Hello,

We sell household goods through supermarkets and want a free-standing shoe rack for narrow hallways. It is a cheap article, and we expect to sell 30,000 a year. Customers carry it home with the shopping, so it should weigh no more than 3 kg and pack flat in a carton no more than 100 mm thick. One person should be able to put it together with a single tool from the box.

It should hold nine pairs, with shoes from 220 to 320 mm long. Allow 200 mm of width for a pair and 150 mm of clear height. Standing, the rack may take up 800 mm of wall, 350 mm of depth and 650 mm of height. Please leave at least 90 mm free underneath for a broom.

Shoes often go on wet and gritty. Air has to reach the soles, dirt should fall through, and the rack mustn't rust or scratch the floor. We would like it in matt black.

Each level should carry 5 kg, spread out, with no more than 3 mm of sag, and take 10 kg without a lasting bend. People will pick up the full rack by its ends to clean, so it needs somewhere to hold. It must stay upright when tilted by 10 degrees, even with only the top level full. A 100 N shove at the top, along its length, shouldn't leave it leaning.

Please propose a design. How it is made, and by whom, is up to you.

Kind regards

## Design

**Nine pairs in 800 mm**

Two levels would put five pairs on one of them, which is 1,000 mm of shoes against the 800 mm allowed. Four levels would still need three pairs on one, so the rack gets no shorter and gains a shelf. I take three levels of three pairs.

The rack is 720 mm long over the legs, with 688 mm clear between them, or 229 mm a pair. The shelf centres lie 111, 290 and 469 mm above the floor. With shelves 10 mm thick, that leaves 169 mm clear between levels and 106 mm for the broom.

A welded one-piece rack would be the stiffest, but it can't go into a 100 mm carton. So I make three flat shelves and two flat end frames, screwed together at home. Stacked, they come to 3 x 10 + 2 x 20 = 70 mm.

**Shelves that let the dirt through**

A sheet shelf holds grit and water unless it is perforated. Open rails along the length let dirt drop and air rise. With three rails at 142 mm pitch, a 220 mm shoe centred on the middle rail would rest on that rail alone. Four rails lie about 95 mm apart, so a shoe over 190 mm long covers at least two, unless it hangs out over an edge.

Solid 10 mm bar would weigh about 2 kg a shelf, so the rails are tube. With 5 kg shared evenly by the rails, the outer rail works hardest: it carries 12 N along its length and 6 N from each cross bar. In 10 x 0.5 mm steel tube (I = 169 mm4), on a 688 mm span, it sags 1.5 + 0.15, or about 1.6 mm. An 8 mm tube of the same wall has half the stiffness and would sag 3.3 mm. At 10 kg the bending moment is 2.3 Nm on a section modulus of 33.8 mm3, which gives 68 MPa against the 235 MPa yield of S235. A 1 mm wall would add about 1 kg to the rack and take it past 3 kg.

Screwing every rail to the end frames would take 24 screws, and a crosspiece in each frame at every level. Instead, only the two outer rails reach the legs. The inner rails end on two cross bars, which are welded to the outer rails 24 mm in from the leg centres. There they add little bending, and each shelf needs four screws.

All three kinds of rail are one tube stock, sawn to length. The cross bars and inner rails are notched to sit on their neighbours. A square end would leave a gap of up to 5 mm above and below, too much to weld on a 0.5 mm wall; the 2.5 mm notch closes it along the sides, for the short welds, and leaves up to 2.5 mm at the top and bottom. The eight tees of a shelf are short TIG welds, made in a flat jig. A 3 mm vent under each tee joins the hollows, so hot air can leave through the open ends of the outer rails.

**End frames that are also handles**

Each end is an inverted U of 16 mm steel tube. It ties the front leg to the back leg, and its top stands 60 mm clear above the top shelf's rails, which leaves room for a hand. At this volume one tube, bent twice on a mandrel, is simpler than a welded frame. Both bends have a 50 mm radius, about three diameters, so one tool does both. The screw holes are pierced after bending, and the highest is centred 23 mm below the start of the bend.

**Twelve screws and no diagonal yet**

The joint has to hold the shelf, keep the rack square lengthwise and need one tool. A thread in the leg's 1 mm wall would have little more than one turn. A nut inside the rail can't be reached. Plastic clips would be cheap, but they creep and brace poorly. I therefore put the thread in the rail: a steel insert, pressed into each end of the outer rails. Its collar has a saddle that fits the round leg, which centres the rail and stops the insert from turning.

The screw is a bought ISO 7380 M5 x 25. It uses 16 mm to cross the leg and has 9 mm left for the insert. A 20 mm screw would leave only 4 mm. At 1.5 Nm it pulls with about 1.5 / (0.2 x 0.005) = 1,500 N. The pull runs from the thread through the collar into the leg, and doesn't load the press fit.

A 100 N shove at the handle, 542 mm up, makes 54 Nm. Shared by twelve joints, that is 4.5 Nm each. The clamp on the saddle's 5 mm lever resists 7.5 Nm at most at 1.5 Nm of torque, and only 5 Nm at 1 Nm. The rails see 4.5 Nm / 33.8 mm3 = 134 MPa. A diagonal brace would be much stiffer, but it means more pieces and screws in a cheap rack, so I have left it out so far.

The leg is hollow where the screw squeezes it. A sleeve inside would mean twelve more pieces, and a dimple under each head another pressing. I use a 1 mm wall and leave the tube round. I estimate that 1.5 Nm squeezes it by 0.4 mm, about half of it for good; this has to be tested.

**Keeping water and floor apart**

Frames and shelves get 80 micrometres of matt black powder. The powder is baked at 180 to 200 C, so the foot caps go on afterwards. The inserts wait too: the shelves can then drain through their open rail ends, and no thread needs a plug. The inserts and screws are zinc plated, with a black passivate over the zinc, as plain zinc would leave twelve bright heads on the black frames.

The feet are moulded cups of soft black TPE, 20 mm across. They grip the coated leg by stretch and cover its cut end with a 2.5 mm floor.

**Putting it together**

At the factory, the inner rails are laid between the cross bars, the outer rails closed on them, and the tees welded. After coating, each outer rail is clamped close to its end while the insert is pressed in. A loose 686 mm rail buckles at about 740 N, and I expect the press to need 2 kN or more. An upright 16 mm pin pushes on the saddle and keeps it in line with the leg. The caps go onto the frames, and everything is packed flat.

At home, the three shelves are screwed loosely to one frame, then to the other. The rack is squared on a flat floor and all screws are tightened to 1 to 1.5 Nm with one 3 mm hex key.

**Check against the brief**

- Size: met, 725.5 x 304 x 550 mm over screw heads and caps. The heads stand 2.75 mm proud.
- Nine pairs: met, with 229 mm a pair and 169 mm clear height. A 320 mm shoe overhangs by 13 mm at front and back, within the 350 mm allowed.
- Broom space: met, 106 mm.
- Mass: met, about 2.28 kg. The frames are 2 x 0.49 kg, the shelves 3 x 0.38 kg, and the rest is hardware and coat. My own aim was 1.8 kg; the 1 mm leg wall is part of the price of plain, round legs. The carton, the missing brace and the other changes named below have 0.7 kg left.
- Carton: met, a 70 mm stack.
- One person, one tool: met. There is no nut to hold, and one hand can steady a 0.38 kg shelf. The key has to go in the box.
- Air and dirt: met, through 85 mm gaps, though grit from the upper levels lands on the shoes below.
- Matt black: met, with black passivate on the twelve screw heads and powder on the frames and shelves.
- Sag at 5 kg: met, about 1.6 mm with the load shared evenly. If short shoes put it all on the two inner rails, these sag about 2.8 mm, 0.3 mm of it from the cross bars and outer rails. A wall 0.03 mm too thin would use up that margin, so the tube's tolerance has to be settled. Short shoes left hanging over the front edge can put most of it on one rail, which then sags more than 3 mm.
- 10 kg without a lasting bend: met with the load spread, 68 MPa, or 119 MPa if it all rests on the inner rails. All on one outer rail, it would pass the yield, at 250 MPa. This and the one-rail sag stay open: the buyer has to say whether such a load counts as spread out. If so, the outer rails need a stiffer section.
- Lifting when full: met. About 170 N over twelve joints is 14 N each, and friction holds about 0.1 x 1,500 = 150 N.
- Tilt: met. With 5 kg on the top shelf only, the centre of mass is about 455 mm up and the front feet reach 149 mm forward, so it tips at about 18 degrees, or 15 with short shoes pushed to the front edge.
- 100 N shove: missed. The full rack stays up, as it tips at 170 x 352 / 542 = 110 N (an empty one slides or tips well below 100 N), but I expect the leg walls to yield a little at the saddles. Some lean will stay until the screws are retightened. The rack therefore needs the diagonal brace after all, across the back from frame to frame; its section, and whether the shelves let it steady the front legs too, have to be worked out, and the shove tested. The model below doesn't have this brace yet, and release waits for it and for the tests still open.
- Rust and floor marks: to be tested, above all where the screw heads bed into the coat.
- Price: not costed; this has to be done before release, with the brace included.

Two weak spots remain to be mended. A customer who overtightens will dent the legs, which need a thicker wall or sleeves at the screws. The ends are also open between the legs, so a shoe shorter than the 268 mm gap can be pushed out sideways; each shelf needs a stop at both ends.

design.py (build123d, millimetres) builds the pieces and their assembly, and ends with product, the parts list, where each made piece names the folder of its shop programs. Its other words: bodies: what moves as one, the first standing still; joins: how the copies of a body hold; order: each copy with the way it comes from, and how far; carries: the load of its use; yearly: how many are made in a year; spec: the ratings, loads, sizes and flows of such a product.

FILE: design.py
"""Three-tier knock-down shoe rack: three welded tube shelves, screwed between two bent side frames."""

from math import radians, tan

from build123d import *


LENGTH, DEPTH, HEIGHT = 720, 300, 550

# Side frame
LEG_D = 16
LEG_WALL = 1
BEND_R = 50  # on the centre line
SCREW_HOLE_D = 5.8  # ISO 273 coarse clearance for M5, through both walls
LEG_X, LEG_Y = (LENGTH - LEG_D) / 2, (DEPTH - LEG_D) / 2
HANDLE_Z = HEIGHT - LEG_D / 2

# Shelves
SHELVES, LOWEST_SHELF_Z, SHELF_PITCH = 3, 111, 179
SHELF_ZS = [LOWEST_SHELF_Z + k * SHELF_PITCH for k in range(SHELVES)]
SCREW_HOLES = [(y, z) for y in (-LEG_Y, LEG_Y) for z in SHELF_ZS]
RAIL_D = 10
RAIL_WALL = 0.5
RAIL_PITCH = 2 * LEG_Y / 3
CROSS_BAR_INSET = 24  # from the leg's axis
CROSS_BAR_X = LEG_X - CROSS_BAR_INSET
WELD_NOTCH = 2.5  # depth of the saddle at a welded tee
VENT_D = 3  # under each welded tee

# Threaded insert
THREAD_D, THREAD_PITCH = 5, 0.8  # ISO 261 M5
THREAD_MOUTH_D = 5.6  # countersunk, to lead the screw in
SADDLE_DEPTH = 1.5  # the collar beds on the leg all round the screw, and so braces the rack
COLLAR_H = 1  # from the saddle's root to the rail's end, on which it stops, so the screw's pull goes straight into the leg
SHANK_L, PRESS_FIT = 12.5, 0.1  # cross-knurled too: the crests take up the scatter of the rail's bore
SHANK_D = RAIL_D - 2 * RAIL_WALL + PRESS_FIT
SHANK_TIP_D, SHANK_LEAD_IN = 8.5, 0.8
INSERT_X = LEG_X - LEG_D / 2
OUTER_RAIL_L = 2 * (INSERT_X - COLLAR_H)

# Screw, ISO 7380 M5
SCREW_L = 25  # through the leg and 9 into the insert
HEAD_D, HEAD_H, HEAD_RIM, HEAD_TOP_D = 9.5, 2.75, 0.4, 3.8
HEAD_DOME_R = 5
SOCKET_AF, SOCKET_DEPTH = 3, 2  # for an ISO 2936 hex key
SCREW_X = LENGTH / 2

# Foot cap
CAP_D, CAP_H = 20, 17
CAP_HEEL_R, CAP_RIM_R = 3, 0.5
CAP_DRAFT = 1
CAP_FLOOR = 2.5
CAP_BORE, CAP_LEAD_IN = 15.8, 0.5  # stretches over the coated 16 mm tube


def make_side_frame():
    """An inverted U in the YZ plane; its origin is on the floor, midway between the legs."""
    with BuildPart() as frame:
        with BuildLine(Plane.YZ) as path:
            FilletPolyline((-LEG_Y, CAP_FLOOR), (-LEG_Y, HANDLE_Z), (LEG_Y, HANDLE_Z), (LEG_Y, CAP_FLOOR), radius=BEND_R)
        with BuildSketch(Plane(origin=(0, -LEG_Y, CAP_FLOOR))):
            Circle(LEG_D / 2)
            Circle(LEG_D / 2 - LEG_WALL, mode=Mode.SUBTRACT)
        sweep(path=path.line)
        with Locations(Plane.YZ), Locations(SCREW_HOLES):
            Hole(SCREW_HOLE_D / 2)
    return frame.part


def shelf_tube(length):
    """A length of shelf tube, centred along X."""
    with BuildPart() as tube:
        with BuildSketch(Plane.YZ):
            Circle(RAIL_D / 2)
            Circle(RAIL_D / 2 - RAIL_WALL, mode=Mode.SUBTRACT)
        extrude(amount=length / 2, both=True)
    return tube.part


def notched_tube(span):
    """Shelf tube with a saddle at each end, for two like tubes along Z that stand span apart."""
    with BuildPart() as tube:
        add(shelf_tube(span - RAIL_D + 2 * WELD_NOTCH))
        with GridLocations(span, 0, 2, 1):
            Hole(RAIL_D / 2)
    return tube.part


def make_outer_rail():
    """From leg to leg; its vents face the cross bars, toward +Y."""
    with BuildPart() as rail:
        add(shelf_tube(OUTER_RAIL_L))
        with BuildSketch(Plane.XZ):
            with GridLocations(2 * CROSS_BAR_X, 0, 2, 1):
                Circle(VENT_D / 2)
        extrude(amount=-RAIL_D, mode=Mode.SUBTRACT)
    return rail.part


def make_cross_bar():
    """Between the outer rails; its vents face the inner rails, toward +Z."""
    with BuildPart() as bar:
        add(notched_tube(2 * LEG_Y))
        with BuildSketch():
            with GridLocations(RAIL_PITCH, 0, 2, 1):
                Circle(VENT_D / 2)
        extrude(amount=RAIL_D, mode=Mode.SUBTRACT)
    return bar.part


def make_inner_rail():
    """Between the cross bars."""
    return notched_tube(2 * CROSS_BAR_X)


def make_insert():
    """A collared sleeve, tapped M5 through; its saddle runs along X, with the root on z = 0."""
    tip_z = -COLLAR_H - SHANK_L
    with BuildPart() as insert:
        with BuildSketch(Plane.XZ):
            Polygon((0, tip_z), (SHANK_TIP_D / 2, tip_z), (SHANK_D / 2, tip_z + SHANK_LEAD_IN), (SHANK_D / 2, -COLLAR_H),
                    (RAIL_D / 2, -COLLAR_H), (RAIL_D / 2, SADDLE_DEPTH), (0, SADDLE_DEPTH), align=None)
        revolve(axis=Axis.Z)
        CounterSinkHole(THREAD_D / 2, THREAD_MOUTH_D / 2, counter_sink_angle=90)
        with Locations(Plane.YZ), Locations((0, LEG_D / 2)):
            Hole(LEG_D / 2)
    return insert.part


def make_foot_cap():
    """A soft cup with a straight gripping bore; the leg stands on its floor."""
    base_r = CAP_D / 2 - CAP_H * tan(radians(CAP_DRAFT))
    with BuildPart() as cap:
        with BuildSketch(Plane.XZ) as section:
            Polygon((0, 0), (base_r, 0), (CAP_D / 2, CAP_H), (CAP_BORE / 2, CAP_H),
                    (CAP_BORE / 2, CAP_FLOOR), (0, CAP_FLOOR), align=None)
            fillet(section.vertices().group_by(Axis.Y)[0].sort_by(Axis.X)[-1], CAP_HEEL_R)
            fillet(section.vertices().group_by(Axis.Y)[-1].sort_by(Axis.X)[-1], CAP_RIM_R)
            chamfer(section.vertices().group_by(Axis.Y)[-1].sort_by(Axis.X)[0], CAP_LEAD_IN)
        revolve(axis=Axis.Z)
    return cap.part


def make_screw():
    """Button head screw with a hexagon socket."""
    with BuildPart() as screw:
        with BuildSketch(Plane.XZ):
            with BuildLine():
                outline = Polyline((HEAD_TOP_D / 2, HEAD_H), (0, HEAD_H), (0, -SCREW_L), (THREAD_D / 2, -SCREW_L),
                                   (THREAD_D / 2, 0), (HEAD_D / 2, 0), (HEAD_D / 2, HEAD_RIM))
                RadiusArc(outline @ 0, outline @ 1, HEAD_DOME_R)
            make_face()
        revolve(axis=Axis.Z)
        with BuildSketch(Plane.XY.offset(HEAD_H)):
            RegularPolygon(SOCKET_AF / 2, 6, major_radius=False)
        extrude(amount=-SOCKET_DEPTH, mode=Mode.SUBTRACT)
    return screw.part


def copies(piece, each, k=0):
    """Names of the k-th set of so many copies of a piece."""
    return [f"{piece}-{each * k + n + 1}" for n in range(each)]


def shelf_joins(k):
    """Short TIG welds at the eight tees of a shelf, and its four knurled inserts pressed into the rail ends."""
    outer, bars, inner = (copies(piece, 2, k) for piece in ("Outer rail", "Cross bar", "Inner rail"))
    tees = [[bar, rail, "weld"] for bar in bars for rail in outer + inner]
    ends = [[insert, outer[n % 2], "press"] for n, insert in enumerate(copies("Insert", 4, k))]
    return tees + ends


def shelf_steps(k):
    """A shelf, as it is laid up in the welding jig; once it is coated, each rail end is clamped and an upright 16 mm pin presses its insert home."""
    (front, back), (left, right) = copies("Outer rail", 2, k), copies("Cross bar", 2, k)
    return {"group": f"shelf {k + 1}", "steps": [
        {"put": [left]},
        {"put": copies("Inner rail", 2, k), "from": [1, 0, 0], "travel": 20},
        {"put": [right], "from": [1, 0, 0], "travel": 20},
        {"put": [front], "from": [0, -1, 0], "travel": 20},
        {"put": [back], "from": [0, 1, 0], "travel": 20},
        {"put": copies("Insert", 2, 2 * k), "from": [-1, 0, 0], "travel": 20},
        {"put": copies("Insert", 2, 2 * k + 1), "from": [1, 0, 0], "travel": 20}]}


if __name__ == "__main__":
    side_frame, foot_cap, insert, screw = make_side_frame(), make_foot_cap(), make_insert(), make_screw()
    outer_rail, cross_bar, inner_rail = make_outer_rail(), make_cross_bar(), make_inner_rail()
    signs = (-1, 1)
    rail_ends = [(end, side * LEG_Y, z) for z in SHELF_ZS for end in signs for side in signs]
    assembly = Compound(children=[
        *[Pos(end * LEG_X, 0, 0) * side_frame for end in signs],  # Side frame
        *[Pos(0, side * LEG_Y, z) * Rot(Z=90 + 90 * side) * outer_rail for z in SHELF_ZS for side in signs],  # Outer rail
        *[Pos(end * CROSS_BAR_X, 0, z) * Rot(0, -90 * end, 90) * cross_bar for z in SHELF_ZS for end in signs],  # Cross bar
        *[Pos(0, side * RAIL_PITCH / 2, z) * Rot(X=90) * inner_rail for z in SHELF_ZS for side in signs],  # Inner rail
        *[Pos(end * INSERT_X, y, z) * Rot(Y=90 * end) * insert for end, y, z in rail_ends],  # Insert
        *[Pos(end * SCREW_X, y, z) * Rot(Y=90 * end) * screw for end, y, z in sorted(rail_ends)],  # Screw
        *[Pos(end * LEG_X, side * LEG_Y, 0) * foot_cap for end in signs for side in signs],  # Foot cap
    ])

BLACK = "#2b2c2d paint"  # matt black powder coat
COATED_TUBE = {"material": "mild steel S235", "finish": BLACK}
product = {
    "name": "Three-tier shoe rack",
    "yearly": 30000,
    "pieces": {
        "Side frame": {"folder": "side_frame", **COATED_TUBE},
        "Outer rail": {"folder": "outer_rail", **COATED_TUBE},
        "Cross bar": {"folder": "cross_bar", **COATED_TUBE},
        "Inner rail": {"folder": "inner_rail", **COATED_TUBE},
        "Insert": {"folder": "insert", "material": "cold-heading steel C10C", "finish": "blackened steel"},  # zinc with a black passivate
        "Foot cap": {"folder": "foot_cap", "material": "TPE", "finish": "black plastic"},
        "Screw": {"bought": f"ISO7380 M{THREAD_D}x{SCREW_L}", "finish": "blackened steel"}},  # passivated like the inserts
    "bodies": {"rack": []},
    "joins": [*[join for k in range(SHELVES) for join in shelf_joins(k)],  # the weld beads aren't drawn
              # The caps are pressed on at the factory, after the oven
              *[[cap, frame, "press"] for k, frame in enumerate(copies("Side frame", 2)) for cap in copies("Foot cap", 2, k)]],
    "order": [
        *[shelf_steps(k) for k in range(SHELVES)],
        {"group": "right frame", "steps": [{"put": ["Side frame-2"]}, {"put": copies("Foot cap", 2, 1), "from": [0, 0, -1], "travel": 30}]},
        {"put": ["Side frame-1"]},
        {"put": copies("Foot cap", 2), "from": [0, 0, -1], "travel": 30},
        *[{"put": [f"@shelf {k + 1}"], "from": [1, 0, 0], "travel": 30} for k in range(SHELVES)],
        {"put": copies("Screw", 2 * SHELVES), "from": [-1, 0, 0], "travel": 40},
        {"put": ["@right frame"], "from": [1, 0, 0], "travel": 30},
        {"put": copies("Screw", 2 * SHELVES, 1), "from": [1, 0, 0], "travel": 40}],
    # Proof load of 10 kg on each shelf, twice its working load
    "carries": [{"on": copies("Outer rail", 2, k) + copies("Inner rail", 2, k), "newtons": 100} for k in range(SHELVES)],
    "spec": {
        "size": [2 * (SCREW_X + HEAD_H), 2 * LEG_Y + CAP_D, HEIGHT],  # over the screw heads and the caps
        "grams": 1800,
        # A hand shoves or lifts the loaded rack by a handle; the 15 kg of shoes that resist it are left out here
        "loads": [{"on": "Side frame-1", "newtons": 100, "way": way, "at": [-LEG_X, 0, HANDLE_Z]} for way in ([1, 0, 0], [0, 0, 1])]},
}
